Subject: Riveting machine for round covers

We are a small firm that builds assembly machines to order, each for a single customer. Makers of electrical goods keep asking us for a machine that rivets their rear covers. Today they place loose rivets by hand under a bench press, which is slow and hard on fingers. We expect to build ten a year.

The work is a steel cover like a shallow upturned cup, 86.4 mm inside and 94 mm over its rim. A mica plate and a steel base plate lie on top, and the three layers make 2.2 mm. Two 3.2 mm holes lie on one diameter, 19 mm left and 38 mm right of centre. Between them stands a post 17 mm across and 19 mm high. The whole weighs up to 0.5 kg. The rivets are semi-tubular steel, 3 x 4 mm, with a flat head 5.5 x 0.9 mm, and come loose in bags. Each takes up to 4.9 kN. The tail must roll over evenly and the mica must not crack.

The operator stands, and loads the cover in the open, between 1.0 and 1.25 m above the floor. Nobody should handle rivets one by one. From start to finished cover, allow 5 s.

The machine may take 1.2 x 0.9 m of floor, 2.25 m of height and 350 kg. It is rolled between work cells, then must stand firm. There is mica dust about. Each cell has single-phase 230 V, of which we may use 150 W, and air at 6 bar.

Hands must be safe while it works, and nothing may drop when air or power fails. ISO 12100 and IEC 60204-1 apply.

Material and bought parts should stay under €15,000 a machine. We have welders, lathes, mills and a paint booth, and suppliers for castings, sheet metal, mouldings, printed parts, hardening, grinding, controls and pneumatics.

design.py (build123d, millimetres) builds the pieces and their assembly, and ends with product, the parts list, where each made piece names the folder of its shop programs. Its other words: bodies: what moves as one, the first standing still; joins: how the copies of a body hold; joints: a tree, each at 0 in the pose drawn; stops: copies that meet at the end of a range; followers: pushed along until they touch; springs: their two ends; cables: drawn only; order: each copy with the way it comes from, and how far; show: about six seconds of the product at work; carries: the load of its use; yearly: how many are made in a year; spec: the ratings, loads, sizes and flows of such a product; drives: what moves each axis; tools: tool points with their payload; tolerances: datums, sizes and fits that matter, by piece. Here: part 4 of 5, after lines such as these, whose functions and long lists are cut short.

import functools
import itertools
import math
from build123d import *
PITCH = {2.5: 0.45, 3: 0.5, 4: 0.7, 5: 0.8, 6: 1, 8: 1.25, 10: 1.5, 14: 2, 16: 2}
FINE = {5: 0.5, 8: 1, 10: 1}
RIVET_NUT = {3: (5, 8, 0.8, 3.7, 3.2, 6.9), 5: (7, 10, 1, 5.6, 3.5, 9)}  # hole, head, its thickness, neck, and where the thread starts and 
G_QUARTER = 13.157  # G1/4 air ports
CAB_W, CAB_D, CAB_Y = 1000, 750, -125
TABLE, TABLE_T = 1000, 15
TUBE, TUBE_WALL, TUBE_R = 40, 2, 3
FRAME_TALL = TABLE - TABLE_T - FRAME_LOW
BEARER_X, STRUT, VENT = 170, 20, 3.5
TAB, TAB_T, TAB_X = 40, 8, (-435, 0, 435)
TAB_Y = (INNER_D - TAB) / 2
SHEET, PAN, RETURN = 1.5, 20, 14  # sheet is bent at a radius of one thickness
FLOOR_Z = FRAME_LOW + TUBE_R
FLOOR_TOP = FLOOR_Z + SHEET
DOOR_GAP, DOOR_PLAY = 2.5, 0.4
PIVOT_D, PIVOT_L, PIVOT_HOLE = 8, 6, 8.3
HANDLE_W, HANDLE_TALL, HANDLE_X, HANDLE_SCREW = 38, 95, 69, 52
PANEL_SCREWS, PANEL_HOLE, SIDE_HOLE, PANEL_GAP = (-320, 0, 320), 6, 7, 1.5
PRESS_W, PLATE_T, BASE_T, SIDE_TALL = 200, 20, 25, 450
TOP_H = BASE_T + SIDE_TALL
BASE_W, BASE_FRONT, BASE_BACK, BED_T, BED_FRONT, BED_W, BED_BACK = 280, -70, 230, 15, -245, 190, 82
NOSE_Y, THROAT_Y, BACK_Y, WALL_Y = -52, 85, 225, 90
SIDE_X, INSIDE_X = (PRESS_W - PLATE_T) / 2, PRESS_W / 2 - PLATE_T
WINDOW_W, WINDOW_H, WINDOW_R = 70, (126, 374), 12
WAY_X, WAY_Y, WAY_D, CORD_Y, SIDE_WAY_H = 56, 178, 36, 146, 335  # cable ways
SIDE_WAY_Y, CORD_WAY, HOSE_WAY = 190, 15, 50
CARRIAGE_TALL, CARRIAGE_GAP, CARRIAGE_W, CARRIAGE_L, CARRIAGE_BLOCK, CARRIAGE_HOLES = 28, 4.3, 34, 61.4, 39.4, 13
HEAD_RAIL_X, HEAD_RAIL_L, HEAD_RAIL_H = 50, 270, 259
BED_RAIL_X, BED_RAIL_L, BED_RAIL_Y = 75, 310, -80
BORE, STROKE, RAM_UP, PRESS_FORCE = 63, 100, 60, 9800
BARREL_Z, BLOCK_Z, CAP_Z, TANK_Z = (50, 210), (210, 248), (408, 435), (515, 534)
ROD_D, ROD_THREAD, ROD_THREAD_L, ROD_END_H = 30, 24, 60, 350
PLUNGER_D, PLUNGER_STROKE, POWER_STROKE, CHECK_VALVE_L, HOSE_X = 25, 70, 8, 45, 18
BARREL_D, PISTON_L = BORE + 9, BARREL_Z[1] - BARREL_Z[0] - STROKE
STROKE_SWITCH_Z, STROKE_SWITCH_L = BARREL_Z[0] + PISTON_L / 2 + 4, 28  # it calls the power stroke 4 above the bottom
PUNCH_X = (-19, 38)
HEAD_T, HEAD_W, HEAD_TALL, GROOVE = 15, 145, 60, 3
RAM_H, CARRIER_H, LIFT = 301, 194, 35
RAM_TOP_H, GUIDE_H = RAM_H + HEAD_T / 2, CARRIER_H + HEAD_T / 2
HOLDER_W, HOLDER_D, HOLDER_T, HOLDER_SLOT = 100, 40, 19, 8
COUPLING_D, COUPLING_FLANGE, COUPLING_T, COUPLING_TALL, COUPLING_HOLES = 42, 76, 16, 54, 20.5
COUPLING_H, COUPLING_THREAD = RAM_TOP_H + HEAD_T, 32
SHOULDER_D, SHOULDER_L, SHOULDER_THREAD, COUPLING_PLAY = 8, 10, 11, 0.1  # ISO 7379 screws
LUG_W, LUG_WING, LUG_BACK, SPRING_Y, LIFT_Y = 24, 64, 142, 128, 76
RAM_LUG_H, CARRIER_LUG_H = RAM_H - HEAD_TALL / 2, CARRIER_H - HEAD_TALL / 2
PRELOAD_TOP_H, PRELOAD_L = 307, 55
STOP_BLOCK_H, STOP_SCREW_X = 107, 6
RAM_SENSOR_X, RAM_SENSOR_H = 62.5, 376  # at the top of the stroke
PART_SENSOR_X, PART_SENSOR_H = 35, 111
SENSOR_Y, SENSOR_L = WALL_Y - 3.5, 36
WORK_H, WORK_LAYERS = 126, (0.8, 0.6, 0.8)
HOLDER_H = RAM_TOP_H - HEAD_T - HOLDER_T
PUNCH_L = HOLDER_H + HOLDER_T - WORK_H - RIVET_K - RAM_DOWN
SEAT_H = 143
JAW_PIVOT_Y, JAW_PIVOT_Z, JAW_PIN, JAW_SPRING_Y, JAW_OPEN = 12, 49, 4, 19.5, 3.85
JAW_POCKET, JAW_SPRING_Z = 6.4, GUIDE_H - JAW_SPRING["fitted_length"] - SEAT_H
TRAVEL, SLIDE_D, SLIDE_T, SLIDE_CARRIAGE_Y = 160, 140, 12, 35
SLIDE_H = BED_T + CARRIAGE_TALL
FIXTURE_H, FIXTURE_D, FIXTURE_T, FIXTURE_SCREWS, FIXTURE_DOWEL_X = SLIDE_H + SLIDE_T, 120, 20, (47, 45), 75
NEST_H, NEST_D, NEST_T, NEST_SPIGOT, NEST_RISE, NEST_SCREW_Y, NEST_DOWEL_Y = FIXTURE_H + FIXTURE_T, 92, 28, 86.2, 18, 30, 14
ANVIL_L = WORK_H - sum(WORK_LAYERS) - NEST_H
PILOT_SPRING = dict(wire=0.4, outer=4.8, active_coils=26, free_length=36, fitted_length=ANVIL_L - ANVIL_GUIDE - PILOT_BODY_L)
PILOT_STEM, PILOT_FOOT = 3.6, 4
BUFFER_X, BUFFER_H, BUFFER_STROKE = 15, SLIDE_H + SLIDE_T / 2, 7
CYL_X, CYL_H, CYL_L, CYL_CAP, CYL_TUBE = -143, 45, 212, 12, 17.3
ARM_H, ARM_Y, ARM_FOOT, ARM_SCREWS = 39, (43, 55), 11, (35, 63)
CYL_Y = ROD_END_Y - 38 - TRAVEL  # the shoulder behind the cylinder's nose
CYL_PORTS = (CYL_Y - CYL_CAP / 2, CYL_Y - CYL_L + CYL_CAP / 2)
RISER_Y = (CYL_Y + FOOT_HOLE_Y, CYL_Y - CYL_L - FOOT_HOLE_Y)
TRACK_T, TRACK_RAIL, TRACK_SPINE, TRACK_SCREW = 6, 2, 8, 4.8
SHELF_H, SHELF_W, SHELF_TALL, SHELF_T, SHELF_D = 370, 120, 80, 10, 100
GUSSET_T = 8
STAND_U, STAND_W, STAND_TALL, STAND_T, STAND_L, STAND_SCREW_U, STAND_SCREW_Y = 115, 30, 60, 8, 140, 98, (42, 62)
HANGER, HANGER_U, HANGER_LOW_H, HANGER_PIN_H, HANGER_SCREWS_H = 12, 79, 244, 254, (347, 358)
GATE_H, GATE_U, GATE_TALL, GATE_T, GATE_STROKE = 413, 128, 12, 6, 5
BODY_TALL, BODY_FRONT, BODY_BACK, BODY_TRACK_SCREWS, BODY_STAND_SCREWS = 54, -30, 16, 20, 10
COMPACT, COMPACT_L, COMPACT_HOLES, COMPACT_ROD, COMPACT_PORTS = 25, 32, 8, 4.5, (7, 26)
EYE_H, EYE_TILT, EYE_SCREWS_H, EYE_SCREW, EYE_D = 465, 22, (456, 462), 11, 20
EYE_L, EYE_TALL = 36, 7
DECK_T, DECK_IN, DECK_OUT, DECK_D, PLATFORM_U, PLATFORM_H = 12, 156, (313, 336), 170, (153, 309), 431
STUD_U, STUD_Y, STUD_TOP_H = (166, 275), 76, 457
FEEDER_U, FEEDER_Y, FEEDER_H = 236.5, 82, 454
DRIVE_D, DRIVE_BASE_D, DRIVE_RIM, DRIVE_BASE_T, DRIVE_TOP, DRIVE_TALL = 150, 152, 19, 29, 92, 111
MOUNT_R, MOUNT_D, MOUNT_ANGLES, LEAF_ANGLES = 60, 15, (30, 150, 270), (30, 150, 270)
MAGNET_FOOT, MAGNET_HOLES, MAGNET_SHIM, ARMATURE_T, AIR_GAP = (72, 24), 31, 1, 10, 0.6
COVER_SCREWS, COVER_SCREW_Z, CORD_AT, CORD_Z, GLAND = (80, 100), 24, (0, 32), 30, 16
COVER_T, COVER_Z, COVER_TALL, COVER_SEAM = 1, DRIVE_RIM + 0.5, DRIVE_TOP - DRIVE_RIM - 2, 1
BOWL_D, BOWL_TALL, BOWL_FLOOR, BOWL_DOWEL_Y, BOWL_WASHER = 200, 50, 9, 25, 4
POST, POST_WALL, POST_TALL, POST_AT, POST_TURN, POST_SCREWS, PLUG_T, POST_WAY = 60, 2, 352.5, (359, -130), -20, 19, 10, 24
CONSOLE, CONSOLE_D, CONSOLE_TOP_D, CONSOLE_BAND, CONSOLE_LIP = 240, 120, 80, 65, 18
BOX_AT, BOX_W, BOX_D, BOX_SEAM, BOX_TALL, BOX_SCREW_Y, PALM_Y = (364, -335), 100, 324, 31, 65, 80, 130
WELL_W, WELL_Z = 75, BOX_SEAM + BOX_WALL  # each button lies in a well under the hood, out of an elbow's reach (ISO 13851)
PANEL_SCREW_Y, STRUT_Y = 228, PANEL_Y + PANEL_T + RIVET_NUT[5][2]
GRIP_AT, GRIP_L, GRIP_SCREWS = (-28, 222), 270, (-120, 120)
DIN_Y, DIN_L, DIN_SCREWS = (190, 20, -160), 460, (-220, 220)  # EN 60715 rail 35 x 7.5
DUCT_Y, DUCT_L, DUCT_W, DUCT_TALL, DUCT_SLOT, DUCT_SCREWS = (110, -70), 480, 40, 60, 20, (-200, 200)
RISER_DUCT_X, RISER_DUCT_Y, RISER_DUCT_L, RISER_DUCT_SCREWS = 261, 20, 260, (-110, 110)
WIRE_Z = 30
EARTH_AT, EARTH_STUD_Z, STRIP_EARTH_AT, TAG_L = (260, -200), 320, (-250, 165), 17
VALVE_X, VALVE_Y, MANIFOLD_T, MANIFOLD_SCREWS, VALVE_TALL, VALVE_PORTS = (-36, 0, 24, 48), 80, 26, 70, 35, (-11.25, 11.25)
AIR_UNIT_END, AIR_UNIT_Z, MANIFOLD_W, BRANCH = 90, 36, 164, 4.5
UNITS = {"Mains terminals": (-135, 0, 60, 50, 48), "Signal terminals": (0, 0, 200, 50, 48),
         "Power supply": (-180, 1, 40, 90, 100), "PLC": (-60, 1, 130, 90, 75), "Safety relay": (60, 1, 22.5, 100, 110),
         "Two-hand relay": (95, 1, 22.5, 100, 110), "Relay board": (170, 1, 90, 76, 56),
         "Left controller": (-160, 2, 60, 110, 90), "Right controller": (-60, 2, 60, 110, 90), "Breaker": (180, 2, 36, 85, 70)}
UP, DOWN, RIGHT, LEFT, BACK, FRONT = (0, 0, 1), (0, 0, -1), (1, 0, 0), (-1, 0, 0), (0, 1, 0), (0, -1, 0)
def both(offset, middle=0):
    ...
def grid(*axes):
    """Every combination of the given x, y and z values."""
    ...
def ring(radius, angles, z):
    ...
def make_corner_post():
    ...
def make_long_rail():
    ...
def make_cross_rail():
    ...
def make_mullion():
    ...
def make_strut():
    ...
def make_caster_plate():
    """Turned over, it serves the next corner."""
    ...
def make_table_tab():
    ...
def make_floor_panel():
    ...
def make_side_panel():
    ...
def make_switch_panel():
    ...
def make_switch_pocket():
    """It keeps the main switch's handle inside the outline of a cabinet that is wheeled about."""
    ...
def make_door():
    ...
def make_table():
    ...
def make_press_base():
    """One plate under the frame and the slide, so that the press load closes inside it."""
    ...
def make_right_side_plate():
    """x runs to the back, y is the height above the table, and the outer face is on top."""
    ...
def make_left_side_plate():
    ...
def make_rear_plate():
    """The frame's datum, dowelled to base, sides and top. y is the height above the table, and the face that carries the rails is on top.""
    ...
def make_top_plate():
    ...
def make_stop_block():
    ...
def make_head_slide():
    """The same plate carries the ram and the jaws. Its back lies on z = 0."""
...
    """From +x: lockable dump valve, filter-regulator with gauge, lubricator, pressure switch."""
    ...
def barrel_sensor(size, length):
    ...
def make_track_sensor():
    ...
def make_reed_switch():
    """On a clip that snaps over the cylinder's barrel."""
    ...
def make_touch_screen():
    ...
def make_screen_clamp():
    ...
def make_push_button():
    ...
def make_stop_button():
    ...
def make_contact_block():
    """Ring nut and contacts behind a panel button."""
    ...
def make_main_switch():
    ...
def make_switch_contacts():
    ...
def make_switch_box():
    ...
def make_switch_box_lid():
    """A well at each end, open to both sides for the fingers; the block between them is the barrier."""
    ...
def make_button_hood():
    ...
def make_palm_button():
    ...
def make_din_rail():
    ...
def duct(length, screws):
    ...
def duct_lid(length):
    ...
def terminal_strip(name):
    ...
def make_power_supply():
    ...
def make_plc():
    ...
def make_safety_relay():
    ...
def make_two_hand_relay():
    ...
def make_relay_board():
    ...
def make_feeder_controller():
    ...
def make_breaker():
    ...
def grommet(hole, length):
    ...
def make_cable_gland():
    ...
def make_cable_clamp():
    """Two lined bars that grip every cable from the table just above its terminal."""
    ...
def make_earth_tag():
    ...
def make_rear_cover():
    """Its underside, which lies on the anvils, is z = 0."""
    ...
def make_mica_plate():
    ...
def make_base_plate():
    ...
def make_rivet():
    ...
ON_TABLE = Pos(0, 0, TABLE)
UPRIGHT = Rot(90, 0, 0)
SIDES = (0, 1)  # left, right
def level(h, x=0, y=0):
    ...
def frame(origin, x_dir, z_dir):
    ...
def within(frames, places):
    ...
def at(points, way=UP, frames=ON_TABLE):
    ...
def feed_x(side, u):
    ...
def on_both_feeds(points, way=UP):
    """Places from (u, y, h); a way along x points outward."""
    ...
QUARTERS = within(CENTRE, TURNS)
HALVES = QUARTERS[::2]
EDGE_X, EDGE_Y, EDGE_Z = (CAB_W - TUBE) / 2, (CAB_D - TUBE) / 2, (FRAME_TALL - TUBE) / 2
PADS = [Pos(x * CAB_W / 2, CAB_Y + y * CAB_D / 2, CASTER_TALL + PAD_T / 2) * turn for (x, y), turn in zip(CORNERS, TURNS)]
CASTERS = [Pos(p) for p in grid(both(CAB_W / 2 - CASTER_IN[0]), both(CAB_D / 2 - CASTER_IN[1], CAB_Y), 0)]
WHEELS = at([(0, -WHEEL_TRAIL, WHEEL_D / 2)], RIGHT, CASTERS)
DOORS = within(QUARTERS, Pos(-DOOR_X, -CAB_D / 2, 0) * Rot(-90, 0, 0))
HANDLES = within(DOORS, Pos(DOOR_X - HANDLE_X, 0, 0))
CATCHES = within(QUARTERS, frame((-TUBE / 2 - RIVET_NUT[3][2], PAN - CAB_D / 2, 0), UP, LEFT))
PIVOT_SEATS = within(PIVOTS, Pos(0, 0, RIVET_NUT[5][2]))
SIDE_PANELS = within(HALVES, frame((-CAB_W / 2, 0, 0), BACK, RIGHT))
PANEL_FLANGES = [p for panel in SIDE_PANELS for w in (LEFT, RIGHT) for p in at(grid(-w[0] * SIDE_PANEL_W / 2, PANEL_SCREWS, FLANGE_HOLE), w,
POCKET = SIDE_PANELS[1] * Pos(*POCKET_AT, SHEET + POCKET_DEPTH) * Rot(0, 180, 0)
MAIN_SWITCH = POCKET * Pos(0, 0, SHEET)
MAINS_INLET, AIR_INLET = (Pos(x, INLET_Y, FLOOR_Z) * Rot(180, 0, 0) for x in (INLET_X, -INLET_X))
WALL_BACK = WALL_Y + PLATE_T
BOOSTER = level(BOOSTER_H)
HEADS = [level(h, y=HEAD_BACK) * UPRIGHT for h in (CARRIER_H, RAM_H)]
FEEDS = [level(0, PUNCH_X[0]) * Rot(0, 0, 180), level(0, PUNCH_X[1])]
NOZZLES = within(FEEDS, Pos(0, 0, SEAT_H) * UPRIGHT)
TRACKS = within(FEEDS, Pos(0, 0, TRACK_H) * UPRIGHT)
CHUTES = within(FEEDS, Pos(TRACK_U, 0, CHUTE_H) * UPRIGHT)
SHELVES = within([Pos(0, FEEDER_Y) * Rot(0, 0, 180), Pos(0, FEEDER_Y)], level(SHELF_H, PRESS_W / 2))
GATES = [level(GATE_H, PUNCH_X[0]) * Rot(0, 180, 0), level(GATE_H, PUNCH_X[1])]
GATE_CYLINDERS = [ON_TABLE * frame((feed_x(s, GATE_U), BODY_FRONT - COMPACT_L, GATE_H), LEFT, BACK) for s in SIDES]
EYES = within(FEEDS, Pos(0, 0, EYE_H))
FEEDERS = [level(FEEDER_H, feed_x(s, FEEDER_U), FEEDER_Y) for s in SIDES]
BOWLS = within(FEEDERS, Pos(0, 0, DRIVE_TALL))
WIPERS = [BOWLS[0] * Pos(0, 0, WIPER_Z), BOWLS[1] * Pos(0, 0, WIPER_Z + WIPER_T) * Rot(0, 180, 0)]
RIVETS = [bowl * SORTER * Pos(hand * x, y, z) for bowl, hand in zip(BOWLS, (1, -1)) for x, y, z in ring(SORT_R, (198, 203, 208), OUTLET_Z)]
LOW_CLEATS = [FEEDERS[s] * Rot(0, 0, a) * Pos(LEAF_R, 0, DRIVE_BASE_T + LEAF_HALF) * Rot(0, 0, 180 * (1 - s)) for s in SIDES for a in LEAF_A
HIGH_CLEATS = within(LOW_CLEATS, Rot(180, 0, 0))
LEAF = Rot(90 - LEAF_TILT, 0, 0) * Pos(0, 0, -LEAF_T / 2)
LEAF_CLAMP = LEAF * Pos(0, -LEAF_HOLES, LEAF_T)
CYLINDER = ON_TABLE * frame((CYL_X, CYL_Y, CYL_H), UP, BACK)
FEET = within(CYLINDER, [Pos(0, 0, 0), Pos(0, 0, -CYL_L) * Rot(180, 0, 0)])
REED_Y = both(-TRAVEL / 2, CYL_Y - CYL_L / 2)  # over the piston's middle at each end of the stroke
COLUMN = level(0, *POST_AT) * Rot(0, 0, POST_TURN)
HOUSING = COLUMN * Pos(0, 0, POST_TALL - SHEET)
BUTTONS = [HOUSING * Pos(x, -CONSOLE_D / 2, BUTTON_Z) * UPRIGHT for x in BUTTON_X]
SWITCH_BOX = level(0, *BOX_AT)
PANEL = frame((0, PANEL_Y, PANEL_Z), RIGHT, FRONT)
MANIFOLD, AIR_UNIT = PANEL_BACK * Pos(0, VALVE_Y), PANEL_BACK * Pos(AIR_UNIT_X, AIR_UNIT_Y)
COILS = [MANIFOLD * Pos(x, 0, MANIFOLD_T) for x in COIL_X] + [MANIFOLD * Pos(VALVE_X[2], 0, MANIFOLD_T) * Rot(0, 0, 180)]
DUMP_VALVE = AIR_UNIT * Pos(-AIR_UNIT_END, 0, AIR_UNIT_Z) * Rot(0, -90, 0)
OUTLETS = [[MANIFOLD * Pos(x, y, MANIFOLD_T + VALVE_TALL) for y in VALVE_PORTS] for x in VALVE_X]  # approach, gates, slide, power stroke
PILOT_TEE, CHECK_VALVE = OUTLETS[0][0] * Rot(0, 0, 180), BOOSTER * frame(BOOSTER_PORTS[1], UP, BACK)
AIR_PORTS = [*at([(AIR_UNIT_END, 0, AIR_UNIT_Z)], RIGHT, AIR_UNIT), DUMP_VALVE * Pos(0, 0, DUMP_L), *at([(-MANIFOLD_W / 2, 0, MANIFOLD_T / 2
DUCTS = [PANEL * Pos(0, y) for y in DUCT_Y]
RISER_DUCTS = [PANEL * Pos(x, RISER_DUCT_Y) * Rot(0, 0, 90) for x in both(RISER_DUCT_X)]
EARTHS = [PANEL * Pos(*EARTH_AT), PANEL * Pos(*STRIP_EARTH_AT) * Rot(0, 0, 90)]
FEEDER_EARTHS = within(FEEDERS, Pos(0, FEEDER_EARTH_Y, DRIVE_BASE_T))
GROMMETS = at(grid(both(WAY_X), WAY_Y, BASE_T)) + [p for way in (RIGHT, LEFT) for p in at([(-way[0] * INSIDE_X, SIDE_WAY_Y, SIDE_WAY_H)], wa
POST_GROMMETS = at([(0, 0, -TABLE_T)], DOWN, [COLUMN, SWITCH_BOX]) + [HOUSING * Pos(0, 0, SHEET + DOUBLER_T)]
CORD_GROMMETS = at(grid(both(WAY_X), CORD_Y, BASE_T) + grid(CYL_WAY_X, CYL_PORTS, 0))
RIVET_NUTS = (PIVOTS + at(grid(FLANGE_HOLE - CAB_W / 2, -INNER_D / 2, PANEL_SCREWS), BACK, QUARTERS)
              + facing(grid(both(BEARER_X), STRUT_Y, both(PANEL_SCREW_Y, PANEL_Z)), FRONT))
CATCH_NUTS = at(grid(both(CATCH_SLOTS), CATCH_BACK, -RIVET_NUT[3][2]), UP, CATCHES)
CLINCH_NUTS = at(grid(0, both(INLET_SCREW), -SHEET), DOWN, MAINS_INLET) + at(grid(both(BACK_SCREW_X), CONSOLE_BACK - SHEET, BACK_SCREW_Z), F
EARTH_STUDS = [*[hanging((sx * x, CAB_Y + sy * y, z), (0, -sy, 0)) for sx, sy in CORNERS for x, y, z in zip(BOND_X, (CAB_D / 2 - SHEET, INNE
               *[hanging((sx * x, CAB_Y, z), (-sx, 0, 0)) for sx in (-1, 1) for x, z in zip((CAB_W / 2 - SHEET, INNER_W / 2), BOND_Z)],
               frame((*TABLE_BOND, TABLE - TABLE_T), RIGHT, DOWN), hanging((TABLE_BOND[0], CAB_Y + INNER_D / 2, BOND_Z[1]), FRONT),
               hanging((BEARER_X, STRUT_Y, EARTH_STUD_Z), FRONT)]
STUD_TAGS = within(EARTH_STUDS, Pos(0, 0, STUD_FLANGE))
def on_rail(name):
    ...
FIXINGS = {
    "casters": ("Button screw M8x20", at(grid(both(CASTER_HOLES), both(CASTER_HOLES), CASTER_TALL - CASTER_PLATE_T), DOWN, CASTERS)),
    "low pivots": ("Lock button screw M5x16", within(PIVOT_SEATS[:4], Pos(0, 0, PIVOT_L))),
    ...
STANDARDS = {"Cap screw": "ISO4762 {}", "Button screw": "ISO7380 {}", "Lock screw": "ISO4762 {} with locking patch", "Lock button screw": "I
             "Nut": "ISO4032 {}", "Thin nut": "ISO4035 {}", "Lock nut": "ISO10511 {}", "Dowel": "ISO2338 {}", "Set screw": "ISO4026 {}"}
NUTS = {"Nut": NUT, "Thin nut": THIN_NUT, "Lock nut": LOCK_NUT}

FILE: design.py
def fixings(piece):
    """All copies of one screw, nut or dowel, which is built from the sizes in its name."""
    kind, size = piece.rsplit(" ", 1)
    d, *rest = (float(n) for n in size.lstrip("M").split("x"))
    if kind in NUTS:
        shape = nut(d, NUTS[kind][d])
    else:
        shape = {"Cap screw": cap_screw, "Lock screw": cap_screw, "Dowel": dowel, "Set screw": set_screw}.get(kind, button_screw)(d, *rest)
    return [place * shape for name, places in FIXINGS.values() if name == piece for place in places]


def each(piece, places):
    return [place * piece for place in places]


if __name__ == "__main__":
    assembly = Compound(children=[
        *each(make_corner_post(), within(QUARTERS, Pos(-EDGE_X, -EDGE_Y, 0))),  # Corner post
        *each(make_long_rail(), within(QUARTERS, Pos(0, -EDGE_Y, -EDGE_Z))),  # Long rail
        *each(make_cross_rail(), within(QUARTERS, Pos(-EDGE_X, 0, -EDGE_Z)) + within(HALVES, Pos(-BEARER_X, 0, EDGE_Z))),  # Cross rail
        *each(make_mullion(), within(HALVES, Pos(0, -EDGE_Y, 0))),  # Mullion
        *each(make_strut(), [Pos(x, STRUT_Y + STRUT / 2, FLOOR_TOP) for x in both(BEARER_X)]),  # Strut
        *each(make_caster_plate(), PADS),  # Caster plate
        *each(make_table_tab(), [level(-TABLE_T - TAB_T, x, y) for y in both(TAB_Y, CAB_Y) for x in TAB_X]),  # Table tab
        Pos(0, CAB_Y, FLOOR_Z) * make_floor_panel(),  # Floor panel-1
        SIDE_PANELS[0] * make_side_panel(),  # Side panel-1
        SIDE_PANELS[1] * make_switch_panel(),  # Switch panel-1
        POCKET * make_switch_pocket(),  # Switch pocket-1
        MAIN_SWITCH * make_main_switch(),  # Main switch-1
        MAIN_SWITCH * make_switch_contacts(),  # Switch contacts-1
        *each(sleeve(5.3, 15, PANEL_GAP), within(PANEL_FLANGES, Pos(0, 0, -PANEL_GAP))),  # Panel washer
        *each(make_door(), DOORS),  # Door
        *each(make_door_handle(), HANDLES),  # Door handle
        *each(make_door_catch(), CATCHES),  # Door catch
        *each(rivet_nut(5), RIVET_NUTS),  # Rivet nut M5
        *each(rivet_nut(3), CATCH_NUTS),  # Rivet nut M3
        *each(make_clinch_nut(), CLINCH_NUTS),  # Clinch nut
        *each(sleeve(5.3, PIVOT_D, PIVOT_L), PIVOT_SEATS),  # Pivot sleeve
        *each(sleeve(PIVOT_D + 0.2, 15, DOOR_GAP - RIVET_NUT[5][2]), PIVOT_SEATS),  # Pivot washer
        *each(make_caster_top(), CASTERS),  # Caster top
        *each(make_caster_body(), CASTERS),  # Caster body
        *each(make_caster_wheel(), WHEELS),  # Caster wheel
        MAINS_INLET * make_mains_inlet(),  # Mains inlet-1
        MAINS_INLET * make_inlet_boot(),  # Inlet boot-1
        AIR_INLET * make_air_inlet(),  # Air inlet-1
        level(-TABLE_T) * make_table(),  # Table-1

        ON_TABLE * make_press_base(),  # Press base-1
        ON_TABLE * frame((-INSIDE_X, 0, 0), FRONT, LEFT) * make_left_side_plate(),  # Left side plate-1
        ON_TABLE * frame((INSIDE_X, 0, 0), BACK, RIGHT) * make_right_side_plate(),  # Right side plate-1
        level(0, y=WALL_BACK) * UPRIGHT * make_rear_plate(),  # Rear plate-1
        level(TOP_H) * make_top_plate(),  # Top plate-1
        BOOSTER * make_booster_body(),  # Booster body-1
        BOOSTER * Pos(0, 0, BARREL_Z[0]) * sleeve(BORE, BARREL_D, BARREL_Z[1] - BARREL_Z[0]),  # Booster barrel-1
        BOOSTER * make_booster_plunger(),  # Booster plunger-1
        level(ROD_END_H) * make_booster_rod(),  # Booster rod-1
        BOOSTER * Pos(0, 0, STROKE_SWITCH_Z) * make_stroke_switch(),  # Stroke switch-1
        *each(profile_rail(HEAD_RAIL_L), [ON_TABLE * frame((x, WALL_Y, HEAD_RAIL_H), UP, FRONT) for x in both(HEAD_RAIL_X)]),  # Head rail
        *each(make_carriage(), [ON_TABLE * frame((x, WALL_Y, h), UP, FRONT) for h in (CARRIER_H, RAM_H) for x in both(HEAD_RAIL_X)]),  # Head carriage
        level(STOP_BLOCK_H) * make_stop_block(),  # Stop block-1
        *each(stud(10, 90, 5), at([(0, SPRING_Y, CARRIER_LUG_H - 90)], DOWN)),  # Carrier stop screw
        *each(barrel_sensor(5, SENSOR_L), at(grid(RAM_SENSOR_X, SENSOR_Y, RAM_SENSOR_H), BACK)),  # Ram sensor
        *each(barrel_sensor(8, SENSOR_L), at(grid(both(PART_SENSOR_X), SENSOR_Y, PART_SENSOR_H), BACK)),  # Part sensor

        *each(make_head_slide(), HEADS),  # Head slide
        level(RAM_TOP_H - HEAD_T) * make_ram_plate(),  # Ram plate-1
        level(RAM_TOP_H) * make_pressure_plate(),  # Pressure plate-1
        level(HOLDER_H) * make_punch_holder(),  # Punch holder-1
        level(COUPLING_H) * make_ram_coupling(),  # Ram coupling-1
        *each(make_shoulder_screw(), at(grid(both(COUPLING_HOLES), both(COUPLING_HOLES), COUPLING_H))),  # Shoulder screw
        *each(make_punch(), within(FEEDS, Pos(0, 0, HOLDER_H + HOLDER_T - PUNCH_L))),  # Punch
        level(RAM_LUG_H) * make_ram_lug(),  # Ram lug-1
        level(PRELOAD_TOP_H, y=SPRING_Y) * stud(14, PRELOAD_L),  # Preload screw-1
        level(CARRIER_LUG_H) * make_carrier_lug(),  # Carrier lug-1
        level(CARRIER_LUG_H + HEAD_T, y=SPRING_Y) * make_spring_spigot(),  # Spring spigot-1
        level(CARRIER_LUG_H + HEAD_T, y=SPRING_Y) * make_head_spring(),  # Head spring-1
        level(RAM_LUG_H + HEAD_T + RAM_UP - LIFT, y=LIFT_Y) * cap_screw(8, 150),  # Lift screw-1
        level(GUIDE_H - HEAD_T) * make_carrier_bar(),  # Carrier bar-1
        level(GUIDE_H) * make_guide_plate(),  # Guide plate-1
        *each(make_guide_bush(), [level(GUIDE_H, x) for x in PUNCH_X]),  # Guide bush
        *each(make_jaw_holder(), [level(GUIDE_H, x) for x in PUNCH_X]),  # Jaw holder
        *each(make_jaw(), NOZZLES),  # Jaw
        *each(make_mirrored_jaw(), NOZZLES),  # Mirrored jaw
        *each(make_jaw_spring(), at(grid(PUNCH_X, both(JAW_SPRING_Y), SEAT_H + JAW_SPRING_Z))),  # Jaw spring

        *each(profile_rail(BED_RAIL_L), [level(BED_T, x, BED_RAIL_Y) * Rot(0, 0, 90) for x in both(BED_RAIL_X)]),  # Bed rail
        *each(make_carriage(), [level(BED_T, x, y) * Rot(0, 0, 90) for y in both(SLIDE_CARRIAGE_Y) for x in both(BED_RAIL_X)]),  # Bed carriage
        level(BED_T) * make_backing_block(),  # Backing block-1
        level(SLIDE_H) * make_slide_plate(),  # Slide plate-1
        level(FIXTURE_H) * make_fixture_plate(),  # Fixture plate-1
        level(NEST_H) * make_nest(),  # Nest-1
        *each(make_nest_magnet(), at(NEST_MAGNETS, UP, level(NEST_H))),  # Nest magnet
        *each(make_anvil(), [level(NEST_H, x) for x in PUNCH_X]),  # Anvil
        *each(make_pilot_post(), [level(NEST_H - PILOT_FOOT, x) for x in PUNCH_X]),  # Pilot post
        *each(make_pilot_spring(), [level(NEST_H, x) for x in PUNCH_X]),  # Pilot spring
        *each(make_pilot_pin(), [level(NEST_H + PILOT_SPRING["fitted_length"], x) for x in PUNCH_X]),  # Pilot pin
        level(NEST_H + ANVIL_L) * make_rear_cover(),  # Rear cover-1
        level(NEST_H + ANVIL_L + WORK_LAYERS[0]) * make_mica_plate(),  # Mica plate-1
        level(WORK_H - WORK_LAYERS[2]) * make_base_plate(),  # Base plate-1
        level(ARM_H) * make_slide_arm(),  # Slide arm-1
        *each(make_floating_joint(), at([(CYL_X, ARM_Y[0], CYL_H)], FRONT)),  # Floating joint
        CYLINDER * make_slide_cylinder(),  # Slide cylinder-1
        CYLINDER * make_slide_rod(),  # Slide rod-1
        *each(make_cylinder_foot(), FEET),  # Cylinder foot
        *each(make_cylinder_block(), [level(0, CYL_X, y) for y in RISER_Y]),  # Cylinder block
        *each(make_reed_switch(), [CYLINDER * Pos(0, 0, y - CYL_Y) for y in REED_Y]),  # Reed switch
        *each(make_shock_absorber(), at([(BUFFER_X, SLIDE_D / 2, BUFFER_H)], BACK)),  # Shock absorber
        *each(make_absorber_plunger(), at([(BUFFER_X, SLIDE_D / 2, BUFFER_H)], BACK)),  # Absorber plunger
        *each(stud(8, 50, 4), at([(-BUFFER_X, SLIDE_D / 2 + 50, BUFFER_H)], BACK)),  # Slide stop screw

        SHELVES[0] * make_left_shelf(),  # Left shelf-1
        SHELVES[1] * make_right_shelf(),  # Right shelf-1
        *each(make_gusset(), within(SHELVES, Pos(SHELF_T, GUSSET_T / 2, -SHELF_T) * UPRIGHT)),  # Gusset
        level(SHELF_H, y=FEEDER_Y) * make_left_deck(),  # Left deck-1
        level(SHELF_H, y=FEEDER_Y) * make_right_deck(),  # Right deck-1
        *each(stud(8, 85), on_both_feeds(grid(STUD_U, both(STUD_Y, FEEDER_Y), STUD_TOP_H))),  # Platform stud
        *each(make_feeder_platform(), [FEEDERS[0] * Pos(0, 0, -MOUNT_TALL) * Rot(0, 180, 0), FEEDERS[1] * Pos(0, 0, -MOUNT_TALL - DECK_T)]),  # Feeder platform
        *each(make_escapement_stand(), within(FEEDS, Pos(STAND_U, 0, SHELF_H))),  # Escapement stand
        *each(make_hanger_bracket(), [Pos(0, -sum(STAND_SCREW_Y) / 2) * f * Pos(STAND_U - STAND_W, 0, SHELF_H) for f in FEEDS]),  # Hanger bracket
        *each(make_track_hanger(), [Pos(0, -STAND_SCREW_Y[1]) * f * Pos(HANGER_U, 0, SHELF_H) for f in FEEDS]),  # Track hanger
        *each(sleeve(5.3, 10, STAND_SCREW_Y[1] - HANGER / 2 - TRACK_T), on_both_feeds([(HANGER_U, -TRACK_T, HANGER_PIN_H)], FRONT)),  # Track spacer
        *each(make_track_half(), TRACKS),  # Track half
        *each(make_mirrored_track_half(), TRACKS),  # Mirrored track half
        *each(make_escapement_body(), GATES),  # Escapement body
        GATES[0] * make_left_gate(),  # Left gate-1
        GATES[1] * make_right_gate(),  # Right gate-1
        *each(make_gate_cylinder(), GATE_CYLINDERS),  # Gate cylinder
        *each(make_gate_rod(), GATE_CYLINDERS),  # Gate rod
        EYES[0] * make_left_sensor_bracket(),  # Left sensor bracket-1
        EYES[1] * make_right_sensor_bracket(),  # Right sensor bracket-1
        *each(make_track_sensor(), within(EYES, EYE_SEAT)),  # Track sensor

        *each(make_feeder_foot(), at(ring(MOUNT_R, MOUNT_ANGLES, 0), UP, FEEDERS)),  # Feeder foot
        *each(make_feeder_base(), FEEDERS),  # Feeder base
        *each(make_magnet_shim(), within(FEEDERS, Pos(0, 0, DRIVE_BASE_T))),  # Magnet shim
        *each(make_feeder_magnet(), within(FEEDERS, Pos(0, 0, DRIVE_BASE_T + MAGNET_SHIM))),  # Feeder magnet
        *each(make_feeder_armature(), within(FEEDERS, Pos(0, 0, DRIVE_TOP))),  # Feeder armature
        *each(make_spring_block(), LOW_CLEATS + HIGH_CLEATS),  # Spring block
        *each(make_leaf_spring(), within(LOW_CLEATS, LEAF)),  # Leaf spring
        *each(make_leaf_clamp(), within(LOW_CLEATS + HIGH_CLEATS, LEAF_CLAMP)),  # Leaf clamp
        *each(make_cable_gland(), within(FEEDERS, Pos(*CORD_AT, DRIVE_BASE_T))),  # Cable gland
        *each(make_feeder_top(), within(FEEDERS, Pos(0, 0, DRIVE_TOP))),  # Feeder top
        *each(make_feeder_cover(), within(FEEDERS, Pos(0, 0, COVER_Z))),  # Feeder cover
        BOWLS[0] * make_left_bowl(),  # Left bowl-1
        BOWLS[1] * make_right_bowl(),  # Right bowl-1
        *each(make_bowl_wiper(), WIPERS),  # Bowl wiper
        *each(sleeve(8.4, 23, BOWL_WASHER), within(BOWLS, Pos(0, 0, BOWL_FLOOR))),  # Bowl washer
        *each(make_chute_half(), CHUTES),  # Chute half
        *each(make_mirrored_chute_half(), CHUTES),  # Mirrored chute half
        *each(make_rivet(), RIVETS),  # Rivet

        COLUMN * make_screen_post(),  # Screen post-1
        COLUMN * make_post_plug(),  # Post plug-1
        HOUSING * make_screen_housing(),  # Screen housing-1
        HOUSING * Pos(0, 0, SHEET) * make_housing_doubler(),  # Housing doubler-1
        *each(make_housing_side(), [HOUSING * frame((x, 0, 0), BACK, RIGHT) for x in (-CONSOLE / 2, CONSOLE / 2 - SHEET)]),  # Housing side
        HOUSING * Pos(0, CONSOLE_D / 2) * UPRIGHT * make_housing_back(),  # Housing back-1
        HOUSING * SCREEN_SEAT * make_touch_screen(),  # Touch screen-1
        *each(make_screen_clamp(), [HOUSING * SCREEN_SEAT * Rot(0, 0, a) for a in (0, 180)]),  # Screen clamp
        *each(make_push_button(), BUTTONS[:2]),  # Push button
        *each(make_contact_block(), BUTTONS[:2]),  # Button contacts
        BUTTONS[2] * make_stop_button(),  # Emergency stop-1
        BUTTONS[2] * make_contact_block(),  # Stop contacts-1
        SWITCH_BOX * make_switch_box(),  # Switch box-1
        SWITCH_BOX * make_switch_box_lid(),  # Switch box lid-1
        SWITCH_BOX * make_button_hood(),  # Button hood-1
        *each(make_palm_button(), at(grid(0, both(PALM_Y), WELL_Z), UP, SWITCH_BOX)),  # Palm button

        PANEL * make_control_plate(),  # Control plate-1
        *each(make_din_rail(), [PANEL * Pos(0, y) for y in DIN_Y]),  # DIN rail
        *each(duct(DUCT_L, DUCT_SCREWS), DUCTS),  # Duct
        *each(duct_lid(DUCT_L), DUCTS),  # Duct lid
        *each(duct(RISER_DUCT_L, RISER_DUCT_SCREWS), RISER_DUCTS),  # Riser duct
        *each(duct_lid(RISER_DUCT_L), RISER_DUCTS),  # Riser duct lid
        on_rail("Mains terminals") * terminal_strip("Mains terminals"),  # Mains terminals-1
        on_rail("Signal terminals") * terminal_strip("Signal terminals"),  # Signal terminals-1
        on_rail("Power supply") * make_power_supply(),  # Power supply-1
        on_rail("PLC") * make_plc(),  # PLC-1
        on_rail("Safety relay") * make_safety_relay(),  # Safety relay-1
        on_rail("Two-hand relay") * make_two_hand_relay(),  # Two-hand relay-1
        on_rail("Relay board") * make_relay_board(),  # Relay board-1
        *each(make_feeder_controller(), [on_rail("Left controller"), on_rail("Right controller")]),  # Feeder controller
        on_rail("Breaker") * make_breaker(),  # Breaker-1
        PANEL * Pos(*GRIP_AT) * make_cable_clamp(),  # Cable clamp-1
        *each(make_earth_stud(), EARTH_STUDS),  # Earth stud
        *each(make_earth_tag(), STUD_TAGS + FEEDER_EARTHS + EARTHS),  # Earth tag
        *each(grommet(WAY_D, PLATE_T), GROMMETS),  # Grommet
        *each(grommet(POST_WAY, TABLE_T), POST_GROMMETS),  # Post grommet
        *each(grommet(CORD_WAY, TABLE_T), CORD_GROMMETS),  # Cord grommet
        AIR_UNIT * make_air_unit(),  # Air unit-1
        DUMP_VALVE * make_dump_valve(),  # Dump valve-1
        MANIFOLD * make_valve_manifold(),  # Valve manifold-1
        *each(make_valve_coil(), COILS),  # Valve coil
        MANIFOLD * Pos(MANIFOLD_W / 2, 0, MANIFOLD_T / 2) * Rot(0, 90, 0) * make_exhaust_cleaner(),  # Exhaust cleaner-1
        *each(push_in(G_QUARTER, 16, BIG_FITTING, 8), AIR_PORTS + OUTLETS[0][1:] + OUTLETS[3]),  # Hose fitting
        PILOT_TEE * side_ported(16, BIG_FITTING),  # Tee fitting-1
        *each(push_in(G_QUARTER, 16, BIG_FITTING, 4, both(BRANCH)), OUTLETS[1]),  # Branch fitting
        *each(make_slide_reducer(), OUTLETS[2]),  # Slide reducer
        CHECK_VALVE * side_ported(22, CHECK_VALVE_L),  # Check valve-1
        BOOSTER * frame(BOOSTER_PORTS[0], DOWN, BACK) * make_ram_flow_control(),  # Ram flow control-1
        *each(elbow(*BIG_ELBOW), [BOOSTER * frame(port, DOWN, BACK) for port in BOOSTER_PORTS[2:]]),  # Booster elbow
        *each(elbow(*SMALL_ELBOW), [ON_TABLE * frame((CYL_X + 10, y, CYL_H), DOWN, RIGHT) for y in CYL_PORTS]),  # Flow control
        *each(push_in(5, 9, SMALL_FITTING, 4), at(grid(0, -COMPACT / 2, COMPACT_PORTS), FRONT, GATE_CYLINDERS)),  # Gate fitting

        *fixings("Button screw M3x6"),  # Button screw M3x6
        *fixings("Button screw M3x8"),  # Button screw M3x8
        *fixings("Button screw M3x12"),  # Button screw M3x12
        *fixings("Button screw M4x8"),  # Button screw M4x8
        *fixings("Button screw M5x14"),  # Button screw M5x14
        *fixings("Button screw M5x16"),  # Button screw M5x16
        *fixings("Button screw M6x20"),  # Button screw M6x20
        *fixings("Button screw M8x20"),  # Button screw M8x20
        *fixings("Cap screw M4x12"),  # Cap screw M4x12
        *fixings("Cap screw M4x14"),  # Cap screw M4x14
        *fixings("Cap screw M4x16"),  # Cap screw M4x16
        *fixings("Cap screw M4x30"),  # Cap screw M4x30
        *fixings("Cap screw M5x12"),  # Cap screw M5x12
        *fixings("Cap screw M5x20"),  # Cap screw M5x20
        *fixings("Cap screw M5x40"),  # Cap screw M5x40
        *fixings("Cap screw M5x70"),  # Cap screw M5x70
        *fixings("Cap screw M6x16"),  # Cap screw M6x16
        *fixings("Cap screw M6x20"),  # Cap screw M6x20
        *fixings("Cap screw M6x25"),  # Cap screw M6x25
        *fixings("Cap screw M6x50"),  # Cap screw M6x50
        *fixings("Cap screw M8x16"),  # Cap screw M8x16
        *fixings("Cap screw M8x20"),  # Cap screw M8x20
        *fixings("Cap screw M8x25"),  # Cap screw M8x25
        *fixings("Cap screw M10x30"),  # Cap screw M10x30
        *fixings("Cap screw M16x40"),  # Cap screw M16x40
        *fixings("Dowel 2.5x16"),  # Dowel 2.5x16
        *fixings("Dowel 3x12"),  # Dowel 3x12
        *fixings("Dowel 4x30"),  # Dowel 4x30
        *fixings("Dowel 5x12"),  # Dowel 5x12
        *fixings("Dowel 5x20"),  # Dowel 5x20
        *fixings("Dowel 8x24"),  # Dowel 8x24
        *fixings("Lock button screw M3x6"),  # Lock button screw M3x6
        *fixings("Lock button screw M4x8"),  # Lock button screw M4x8
        *fixings("Lock button screw M5x16"),  # Lock button screw M5x16
        *fixings("Lock nut M4"),  # Lock nut M4
        *fixings("Lock screw M2.5x20"),  # Lock screw M2.5x20
        *fixings("Lock screw M3x12"),  # Lock screw M3x12
        *fixings("Lock screw M3x16"),  # Lock screw M3x16
        *fixings("Lock screw M3x20"),  # Lock screw M3x20
        *fixings("Lock screw M3x40"),  # Lock screw M3x40
        *fixings("Lock screw M4x12"),  # Lock screw M4x12
        *fixings("Lock screw M4x25"),  # Lock screw M4x25
        *fixings("Lock screw M5x12"),  # Lock screw M5x12
        *fixings("Lock screw M8x25"),  # Lock screw M8x25
        *fixings("Nut M2.5"),  # Nut M2.5
        *fixings("Nut M3"),  # Nut M3
        *fixings("Nut M10"),  # Nut M10
        *fixings("Nut M14"),  # Nut M14
        *fixings("Nut M24x2"),  # Nut M24x2
        *fixings("Set screw M6x6"),  # Set screw M6x6
        *fixings("Thin nut M5x0.5"),  # Thin nut M5x0.5
        *fixings("Thin nut M6"),  # Thin nut M6
        *fixings("Thin nut M8"),  # Thin nut M8
        *fixings("Thin nut M8x1"),  # Thin nut M8x1
        *fixings("Thin nut M10x1"),  # Thin nut M10x1
        *fixings("Thin nut M16x1.5"),  # Thin nut M16x1.5
    ])


# ---------------------------------------------------------------- the product

def copies(piece, *numbers):
    return [f"{piece}-{n}" for n in numbers]


def upto(piece, count):
    return copies(piece, *range(1, count + 1))


def half(names, side):
    return names if side is None else names[side * len(names) // 2:(side + 1) * len(names) // 2]


def named(*uses, side=None):
    """The copies in these sets of FIXINGS, or those of one feed."""
    names = []
    for use in uses:
        piece, places = FIXINGS[use]
        before = sum(len(p) for name, p in list(FIXINGS.values())[:list(FIXINGS).index(use)] if name == piece)
        names += half(upto(piece, before + len(places))[before:], side)
    return names


def xyz(vector):
    return [round(v, 4) for v in Vector(vector)]


def toward(place, way=UP):
    return xyz((place * Pos(way)).position - place.position)


def put(names, way=None, travel=60, then=()):
    step = {"put": [names] if isinstance(names, str) else names}
    if then:
        return step | {"path": [xyz(move) for move in (Vector(way) * travel, *then)]}
    return step | {"from": list(way), "travel": travel} if way else step


def insert(names, places, travel=30, then=()):
    """Steps that bring these copies home along their own axes."""
    ways = {}
    for name, place in zip(names, places):
        ways.setdefault(tuple(toward(place)), []).append(name)
    return [put(same, way, travel, then) for way, same in ways.items()]


def fix(*uses, side=None, then=()):
    steps = []
    for use in uses:
        piece, places = FIXINGS[use]
        travel = 30 if piece.rsplit(" ", 1)[0] in NUTS else float(piece.rpartition("x")[2]) + 4
        steps += insert(named(use, side=side), half(places, side), travel, then)
    return steps


def seated(piece, word, hosts):
    """Joins of a piece's copies, each with its host."""
    return [[name, host, word] for name, host in zip(upto(piece, len(hosts)), hosts)]


EARTH_SET = ("Earth stud", "Earth tag", "Lock nut M4")


def earthing(*studs, then=()):
    return [step for piece in EARTH_SET for step in insert(copies(piece, *studs), [EARTH_STUDS[k - 1] for k in studs], then=then)]


def group(name, *steps):
    return {"group": name, "steps": list(steps)}


def thread(d, start, way, length, male=False, pitch=None):
    return {"male": male, "d": d, "pitch": pitch or {**PITCH, G_QUARTER: 1.337}[d], "from": xyz(start), "to": xyz(Vector(start) + Vector(way) * length)}


def taps(d, points, way, length):
    return [thread(d, p, way, length) for p in points]


def bought(name, material, finish, grams, threads=(), **more):
    return {"bought": name, "material": material, "finish": finish, "grams": grams, **({"threads": list(threads)} if threads else {}), **more}


# Tapped holes whose screw is set by hand and locked with a nut
LOCKED = {
    "Rear plate": [thread(d, (x, h, 0), UP, PLATE_T, pitch=FINE[d]) for d, holes in (
        (5, grid(RAM_SENSOR_X, RAM_SENSOR_H)), (8, grid(both(PART_SENSOR_X), PART_SENSOR_H) + [(-BUFFER_X, BUFFER_H)]), (10, [(BUFFER_X, BUFFER_H)])) for x, h in holes],
    "Stop block": taps(10, [(0, SPRING_Y, 0)], UP, HEAD_T),
    "Ram lug": taps(14, [(0, SPRING_Y, 0)], UP, HEAD_T),
    "Carrier lug": taps(8, [(0, LIFT_Y, 0)], UP, HEAD_T),
    **{name: taps(8, grid([feed_x(side, u) for u in STUD_U], both(STUD_Y), 0), UP, DECK_T) for side, name in enumerate(("Left deck", "Right deck"))},
}


def made(material, finish, *names):
    return {name: {"folder": name.lower().replace(" ", "_"), "material": material, "finish": finish, **({"threads": LOCKED[name]} if name in LOCKED else {})} for name in names}


def cable(d, finish, *corners, start="frame"):
    """A run through these corners, each rounded at four diameters where there is room."""
    points = [c.position if isinstance(c, Location) else Vector(c) for c in corners]
    ways = [(b - a).normalized() for a, b in zip(points, points[1:])]
    room = [(b - a).length * (0.95 if k in (0, len(ways) - 1) else 0.48) for k, (a, b) in enumerate(zip(points, points[1:]))]
    through = [(points[0], ways[0])]
    for k, corner in enumerate(points[1:-1]):
        back = min(4 * d * max(math.tan(math.radians(ways[k].get_angle(ways[k + 1]) / 2)), 0.4), room[k], room[k + 1])
        through += [(corner - ways[k] * back, ways[k]), (corner + ways[k + 1] * back, ways[k + 1])]
    return {"d": d, "finish": finish, "through": [["frame" if k else start, xyz(p), xyz(w)] for k, (p, w) in enumerate(through + [(points[-1], ways[-1])])]}


AIR, LEAD, MAINS, EARTH = "blue plastic", "grey plastic", "black rubber", "green plastic"
LOOM_Z = 900


def terminal(unit, dx, edge, z=WIRE_Z):
    """A terminal on the top (1) or bottom (-1) edge of a unit, on the control plate."""
    x, row, _, tall, _ = UNITS[unit]
    return (x + dx, DIN_Y[row] + edge * tall / 2, z)


def wire(finish, start, end, *ducts):
    """From terminal to terminal along a duct, or along two with the left riser between them."""
    corners = [(start[0], DUCT_Y[ducts[0]]), *[(-RISER_DUCT_X, DUCT_Y[k]) for k in ducts if len(ducts) > 1], (end[0], DUCT_Y[ducts[-1]])] if ducts else []
    return cable(4, finish, *[PANEL * Pos(*p[:2], start[2]) for p in (start, *corners, end)])


def to_strip(x, y, dx, unit="Signal terminals"):
    """From under the table at x, y, over the control plate and down into a terminal."""
    end = (PANEL * Pos(terminal(unit, dx, 1))).position
    return [(x, y, LOOM_Z + dx / 5), (end.X, end.Y, LOOM_Z + dx / 5), end]


def valve_lead(d, dx, *corners):
    """From the back of the control plate straight up, and over it."""
    return cable(d, LEAD, *corners, *to_strip(*xyz(corners[-1].position)[:2], dx))


def to_valve(x, y, outlet, dx=0, tall=BIG_FITTING):
    """From under the table at x, y, down into a valve's outlet."""
    end = (outlet * Pos(dx, 0, tall)).position
    return [(x, y, end.Z), (end.X, end.Y + 50, end.Z), end]


def booster_hoses():
    rise, reach = BIG_ELBOW[3:5]
    mouths = [(x, y + rise, z - reach) for x, y, z in BOOSTER_PORTS]
    x, y, z = BOOSTER_PORTS[1]
    runs = [[mouths[0]], [(x, y + CHECK_VALVE_L, z), (x, WAY_Y + 6, z)],
            [mouths[2], (*mouths[2][:2], 170), (-14, WAY_Y - 18, 130), (-6, WAY_Y + 8, 50)], [mouths[3]]]
    lanes = grid((WAY_X - 7, 7 - WAY_X), both(5, WAY_Y))
    return [cable(8, AIR, *[BOOSTER * Pos(p) for p in run], level(TOP_H - 20, *run[-1][:2]), level(WINDOW_H[1] + 10, *lane_at), *to_valve(*lane_at, outlet))
            for run, lane_at, outlet in zip(runs, lanes, OUTLETS[0] + OUTLETS[3])]


def pilot_tube():
    """Approach air opens the check valve, which otherwise holds the ram up."""
    top, low = ((fitting * Pos(SIDE_PORT) * Pos(25, 0)).position for fitting in (CHECK_VALVE, PILOT_TEE))
    return cable(4, AIR, CHECK_VALVE * Pos(SIDE_PORT), top, (21, WAY_Y - 5, top.Z), level(TOP_H - 20, 21, WAY_Y - 5),
                 level(WINDOW_H[1] + 10, WAY_X, WAY_Y), (WAY_X, WAY_Y, low.Z), (low.X, WAY_Y - 60, low.Z), low, PILOT_TEE * Pos(SIDE_PORT))


def strap(k):
    """A slack earth strap between a pair of studs; the first four start on the doors."""
    near, far = STUD_TAGS[2 * k:2 * k + 2]
    return cable(3, EARTH, *[tag * Pos(0, -y, 2.5) for tag, y in ((near, TAG_L), (near, 70), (far, 150), (far, TAG_L))], start=f"door {k + 1}" if k < 4 else "frame")


def feed_lines(side):
    """Gate tubes, sensor lead and the magnet's three-core cord: back over the shelf, in through the side plate and down through the table."""
    hand, runs = 2 * side - 1, []
    inside = hand * (WAY_X + 8)

    def spot(u, y, h):
        return level(h, feed_x(side, u), y)

    for port, u, y, outlet in zip(COMPACT_PORTS, (GATE_U - 7, GATE_U), (WAY_Y + 4, WAY_Y + 9), OUTLETS[1]):
        port_y = BODY_FRONT - COMPACT_L + port
        runs.append(cable(4, AIR, spot(GATE_U, port_y, GATE_H - COMPACT / 2 - SMALL_FITTING), spot(GATE_U, port_y, SHELF_H + 4), spot(u, 12, SHELF_H + 4),
                          spot(u, 40, SHELF_H + 16), spot(u, y, SHELF_H + 16), spot(u, y, SIDE_WAY_H), level(SIDE_WAY_H, inside, y), *to_valve(inside, y, outlet, -hand * BRANCH)))
    tail = [EYES[side] * EYE_SEAT * Pos(-EYE_L - k, 0, EYE_TALL / 2) for k in (0, 8)]
    y = WAY_Y - 1
    runs.append(cable(2.4, LEAD, *tail, Pos(0, 40) * tail[1], spot(STAND_U, y, EYE_H - 15), spot(STAND_U, y, SIDE_WAY_H), level(SIDE_WAY_H, inside, y), *to_strip(inside, y, 50 * hand)))
    y = SIDE_WAY_Y + 10
    cord = [FEEDERS[side] * Pos(*CORD_AT, DRIVE_BASE_T + MAGNET_SHIM + CORD_Z), spot(FEEDER_U, FEEDER_Y + CORD_AT[1], SHELF_H + 17), spot(FEEDER_U, y, SHELF_H + 17), spot(130, y, SIDE_WAY_H),
            level(SIDE_WAY_H, hand * WAY_X, y), level(200, hand * WAY_X, CORD_Y)]
    runs.append(cable(6, MAINS, *cord, *to_strip(hand * WAY_X, CORD_Y, 20 * hand, "Mains terminals")))
    tag = FEEDER_EARTHS[side] * Pos(0, -TAG_L, 2.5)  # inside the cover, the cord's earth core goes on from the terminal box to the base
    runs.append(cable(3, EARTH, tag, Pos(0, 3, CORD_Z + 4) * tag, Pos(0, 6, 6) * cord[0]))
    return runs


def jaw_of(side, rear):
    """The joint, the jaw and its spring, in front of or behind a punch."""
    return f"{HANDS[side]} {('front', 'rear')[rear]} jaw", f"{'Jaw' if side == rear else 'Mirrored jaw'}-{side + 1}", f"Jaw spring-{2 * side + rear + 1}"


def door_steps(rear):
    """A pair of doors, hung from inside through the open top."""
    out, pair = (FRONT, BACK)[rear], (2 * rear + 1, 2 * rear + 2)
    tops, lifted = [k + 4 for k in pair], (0, 0, FRAME_TALL + TUBE)
    inward, outward = Vector(out) * -100, Vector(out) * 100
    return [put(copies("Door catch", *pair), out), *fix("catches", side=rear, then=[outward]), put(copies("Pivot washer", *pair, *tops), out),
            *[step for k in pair for step in (group(f"door {k}", put(f"Door-{k}"), *earthing(2 * k - 1)), put(f"@door {k}", out))],
            *[put(copies("Pivot sleeve", *ends), way, 30, [inward, lifted]) for ends, way in ((pair, UP), (tops, DOWN))],
            *fix("low pivots", "high pivots", side=rear, then=[inward, lifted]),
            put(copies("Door handle", *pair), out, -100, [lifted])]


def nozzle_steps(side):
    jaws = [jaw_of(side, rear) for rear in (0, 1)]
    return group(f"{HANDS[side]} nozzle", put(f"Jaw holder-{side + 1}"), put(jaws[0][1], FRONT), put(jaws[1][1], BACK), *fix("jaw pins", side=side), put([j[2] for j in jaws], UP))


def feeder_steps(side):
    n, hand, clamps = side + 1, HANDS[side], upto("Leaf clamp", 12)
    return group(
        f"{hand} feeder", put(f"Feeder base-{n}"), put(half(upto("Feeder foot", 6), side), DOWN), put(f"Cable gland-{n}", UP),
        put(f"Magnet shim-{n}", UP), put(f"Feeder magnet-{n}", UP), *fix("magnets", side=side), put(f"Earth tag-{len(STUD_TAGS) + n}", UP), *fix("feeder earths", side=side),
        put(half(upto("Spring block", 6), side), UP), *fix("low blocks", side=side),
        *[step for names in (upto("Leaf spring", 6), clamps[:6]) for step in insert(half(names, side), within(half(LOW_CLEATS, side), LEAF), 20)], *fix("leaf feet", side=side),
        group(f"{hand} feeder top", put(f"Feeder top-{n}"), put(f"Feeder armature-{n}", DOWN), put(half(upto("Spring block", 12)[6:], side), DOWN),
              *fix("armatures", "high blocks", "bowl dowels", side=side)),
        put(f"@{hand} feeder top", UP), *insert(half(clamps[6:], side), within(half(HIGH_CLEATS, side), LEAF), 20), *fix("leaf heads", side=side),
        put(f"Feeder cover-{n}", UP, 110), *fix("feeder covers", side=side), put(f"{hand.title()} bowl-1", UP), put(f"Bowl washer-{n}", UP), *fix("bowls", side=side),
        put(f"Bowl wiper-{n}", UP), *fix("wipers", side=side),
        group(f"{hand} chute", put(f"Chute half-{n}"), *fix("chute dowels", side=side), put(f"Mirrored chute half-{n}", toward(CHUTES[side])),
              *fix("chute halves", "chute nuts", side=side)),
        put(f"@{hand} chute", UP, 120), *fix("chutes", side=side), put(f"Feeder platform-{n}", DOWN, 90), *fix("feeder feet", side=side))


def track_steps(side):
    n, hand, out = side + 1, HANDS[side], (LEFT, RIGHT)[side]
    return group(
        f"{hand} escapement", put(f"Escapement stand-{n}"), put(f"Escapement body-{n}", out), *fix("escapement bodies", side=side),
        put(f"Hanger bracket-{n}", DOWN), *fix("brackets", side=side), put(f"Track hanger-{n}", FRONT), *fix("hangers", side=side),
        group(f"{hand} track", put(f"Track half-{n}"), *fix("track dowels", side=side), put(f"Mirrored track half-{n}", toward(TRACKS[side])),
              *fix("track halves", "track nuts", side=side),
              put(f"{hand.title()} sensor bracket-1", FRONT), *fix("sensor brackets", side=side), put(f"Track sensor-{n}", UP), *fix("track sensors", side=side)),
        put(f"@{hand} track", out, 130), *fix("tracks", side=side), put(f"Track spacer-{n}", DOWN), *fix("track ears", side=side),
        group(f"{hand} gate", put([f"Gate cylinder-{n}", f"Gate rod-{n}"]), put(f"{hand.title()} gate-1", BACK), *fix("gates", side=side), put(half(upto("Gate fitting", 4), side), DOWN)),
        put(f"@{hand} gate", FRONT, 100), *fix("gate cylinders", side=side))


def joint(name, kind, place, axis, limits=None, on="frame", **more):
    return {"name": name, "type": kind, "on": on, "moves": name, "at": xyz(place.position), "axis": list(axis), **({"range": list(limits)} if limits else {}), **more}


HANDS = ("left", "right")
JAWS = [(side, rear, *jaw_of(side, rear)) for side in SIDES for rear in (0, 1)]
RAM = ["Booster rod-1", "Ram coupling-1", "Pressure plate-1", "Ram plate-1", "Punch holder-1", *upto("Punch", 2), "Head slide-2", *copies("Head carriage", 3, 4),
       "Ram lug-1", "Preload screw-1", *upto("Shoulder screw", 4), *named("head pins", "groove dowels", side=1),
       *named("ram carriages", "ram plate", "ram lug", "spring seat", "preload", "punch holder", "holder dowels", "punches", "pressure plate", "ram nut")]
CARRIER = ["Head slide-1", *upto("Head carriage", 2), "Carrier lug-1", "Spring spigot-1", "Lift screw-1", "Carrier bar-1", "Guide plate-1", *upto("Guide bush", 2),
           *upto("Jaw holder", 2), "Head spring-1", *upto("Jaw spring", 4), *named("head pins", "groove dowels", side=0),
           *named("carrier carriages", "carrier bar", "carrier lug", "spigot", "lift nut", "guide dowels", "guide plate", "jaw holders", "jaw pins")]
FOUR = range(1, 5)
S235, C45, DC01, ALU, O1 = "mild steel S235", "steel C45", "steel DC01", "aluminium 6061-T6", "tool steel O1"
SKY, CREAM, BLUE, WHITE, PLATED = "#7fe5ff paint", "#fff7af paint", "#5fa8ff paint", "white paint", "#eceef0 nickel"
BOOSTER_UNIT = "air-over-oil booster cylinder 63 x 100, power stroke 8, 1.2 t at 6 bar, with gauge, magnetic piston and 24 V switch"
CASTER_UNIT = "levelling swivel castor 80F, 500 kg"
HEAD_GUIDE, BED_GUIDE = (f"profile rail and carriage 15, standard, {length} long, 11.4 kN" for length in (HEAD_RAIL_L, BED_RAIL_L))
SLIDE_UNIT = "round air cylinder 16 x 160, cushioned, 121 N at 6 bar, with two reed switches 24 V"
GATE_UNIT = "compact air cylinder 12 x 5, 25 square, 68 N at 6 bar"
ABSORBER_UNIT = "hydraulic shock absorber M10 x 1, stroke 7, spring return"
MAGNET_UNIT = "vibrator solenoid with armature, 230 V 50 Hz 45 W"
SCREEN_UNIT = "touch panel 7 inch, 24 V 8 W, with clamps"
BUTTON_UNIT, STOP_UNIT = "push button 22 mm, momentary, 1 NO", "emergency stop 22 mm, 30 mm head, twist release, 2 NC"
BOX_UNIT = "two-hand start switch box, two buttons in hooded wells, 1 NO + 1 NC each"
SWITCH_UNIT = "main switch, rotary, two poles, 230 V 16 A, padlockable, 22 mm fixing, shrouded terminals"
VALVE_UNIT = "manifold of solenoid valves G1/4, 24 V 3 W a coil: monitored two-channel 5/2 press valve, 5/3 closed centre, two 5/2"
CARRIAGE_TAPS = taps(4, grid(both(CARRIAGE_HOLES), both(CARRIAGE_HOLES), CARRIAGE_TALL), DOWN, 5)
PORT, SMALL_PORT = [thread(G_QUARTER, (0, 0, 0), DOWN, 7, True)], [thread(5, (0, 0, 0), DOWN, 4, True)]
BARREL, RING_NUT = [thread(22, (0, 0, -1), DOWN, 13, True, 1.5)], [thread(22, (0, 0, -SHEET), DOWN, 13, pitch=1.5)]

product = {
    "name": "Twin-feed automatic riveter",
    "yearly": 10,
    "pieces": {
        **made(S235, SKY, "Corner post", "Long rail", "Cross rail", "Mullion", "Strut", "Table tab"),
        **made(S235, "#cad1ee paint", "Caster plate"),
        **made(DC01, SKY, "Floor panel"),
        **made(DC01, CREAM, "Side panel", "Switch panel", "Switch pocket", "Door"),
        **made(DC01, WHITE, "Screen housing", "Housing side", "Housing back"),
        **made(S235, WHITE, "Table", "Left shelf", "Right shelf", "Gusset", "Screen post", "Post plug", "Housing doubler"),
        **made(C45, WHITE, "Press base", "Left side plate", "Right side plate", "Rear plate", "Top plate"),
        **made(C45, PLATED, "Stop block", "Head slide", "Ram plate", "Pressure plate", "Punch holder", "Ram lug", "Carrier lug", "Spring spigot", "Carrier bar",
               "Guide plate", "Jaw holder", "Nest"),
        **made("alloy steel 42CrMo4", "#b5bdca steel", "Ram coupling"),
        **made(S235, "zinc steel", "Hanger bracket", "Spring block", "Leaf clamp"),
        **made("phosphor bronze", "bronze", "Guide bush"),
        **made(O1, "#ffb7f3 steel", "Punch"),
        **made(O1, "ground steel", "Jaw", "Mirrored jaw", "Anvil", "Pilot pin", "Pilot post", "Backing block", "Left gate", "Right gate"),
        **made(ALU, "aluminium", "Slide plate", "Fixture plate", "Slide arm", "Cylinder block", "Left deck", "Right deck", "Feeder platform", "Escapement stand",
               "Track hanger", "Escapement body", "Left sensor bracket", "Right sensor bracket", "Left bowl", "Right bowl", "Chute half", "Mirrored chute half", "Control plate"),
        **made("stainless steel 304", "stainless steel", "Track half", "Mirrored track half", "Bowl wiper", "Magnet shim"),
        **made(S235, BLUE, "Feeder base"),
        **made(DC01, BLUE, "Feeder cover"),
        **made(ALU, BLUE, "Feeder top"),
        **made("spring steel", "blackened steel", "Leaf spring", "Jaw spring", "Pilot spring"),
        **made("spring steel", "#e08a7a paint", "Head spring"),

        **{piece: {"bought": STANDARDS[piece.rsplit(" ", 1)[0]].format(piece.split()[-1])} for piece, _ in FIXINGS.values()},
        "Carrier stop screw": bought("stop screw with socket, M10 x 1.5, 90 long", "alloy steel", "blackened steel", 48, [thread(10, (0, 0, 0), DOWN, 90, True)]),
        "Preload screw": {"bought": f"ROD M14x{PRELOAD_L}"},
        "Lift screw": {"bought": "ISO4762 M8x150"},
        "Platform stud": {"bought": "ROD M8x85"},
        "Slide stop screw": bought("stop screw, fine thread M8 x 1, 50 long", "alloy steel", "blackened steel", 18, [thread(8, (0, 0, 0), DOWN, 50, True, 1)]),
        **{f"Rivet nut M{size}": bought(f"knurled rivet nut M{size}, flat head, steel", "zinc steel", "zinc steel", grams, [thread(size, (0, 0, -start), DOWN, end - start)])
           for (size, (*_, start, end)), grams in zip(RIVET_NUT.items(), (0.9, 2))},
        "Clinch nut": {"bought": "CLINCH M3"},
        "Earth stud": bought("weld stud M4 x 10, ISO 13918 PT, steel 4.8, copper plated", S235, "copper plated steel", 0.9, [thread(4, (0, 0, 2), UP, 8, True)]),
        "Pivot sleeve": bought("steel spacer sleeve 5.3 x 8 x 6", "steel", "zinc steel", 1.3),
        "Pivot washer": bought("thrust washer 8.2 x 15 x 1.5", "acetal (POM)", "white plastic", 0.3),  # or 1 or 2 thick, to suit the welded opening
        "Panel washer": bought("spacer washer 5.3 x 15 x 1.5", "steel", "zinc steel", 1.8),  # or 0.5 to 2.5 thick, likewise
        "Shoulder screw": bought("shoulder screw 8 x 10, M6, ISO 7379, 12.9", "alloy steel", "blackened steel", 12, [thread(6, (0, 0, 0), DOWN, SHOULDER_THREAD, True)]),
        "Nest magnet": {"bought": "MAGNET 10x5"},
        "Bowl washer": bought("heavy washer DIN 6340, 8.4 x 23 x 4", "steel", "blackened steel", 11),
        "Track spacer": bought("spacer sleeve 5.3 x 10 x 50", "aluminium", "aluminium", 8),
        "Door handle": bought("flush pull 38 x 95, with M3 inserts", "ABS", "#b2bac7 plastic", 24, taps(3, grid(0, both(HANDLE_SCREW), 7), DOWN, 7 - SHEET)),
        "Door catch": bought("magnetic catch 46 x 14, 4 kg", "ABS", "white plastic", 14),
        "Caster top": bought(CASTER_UNIT, "steel", WHITE, 450),
        "Caster body": bought(CASTER_UNIT, "aluminium", WHITE, 750),
        "Caster wheel": bought(CASTER_UNIT, "PA6", "white plastic", 100),
        "Mains inlet": bought("mains inlet IEC 60320 C14, flanged, 250 V 10 A", "PA6", "black plastic", 12),
        "Inlet boot": bought("insulating boot for an IEC 60320 C14 inlet", "rubber EPDM", "black rubber", 9),
        "Main switch": bought(SWITCH_UNIT, "PA6", "red plastic", 55, BARREL),
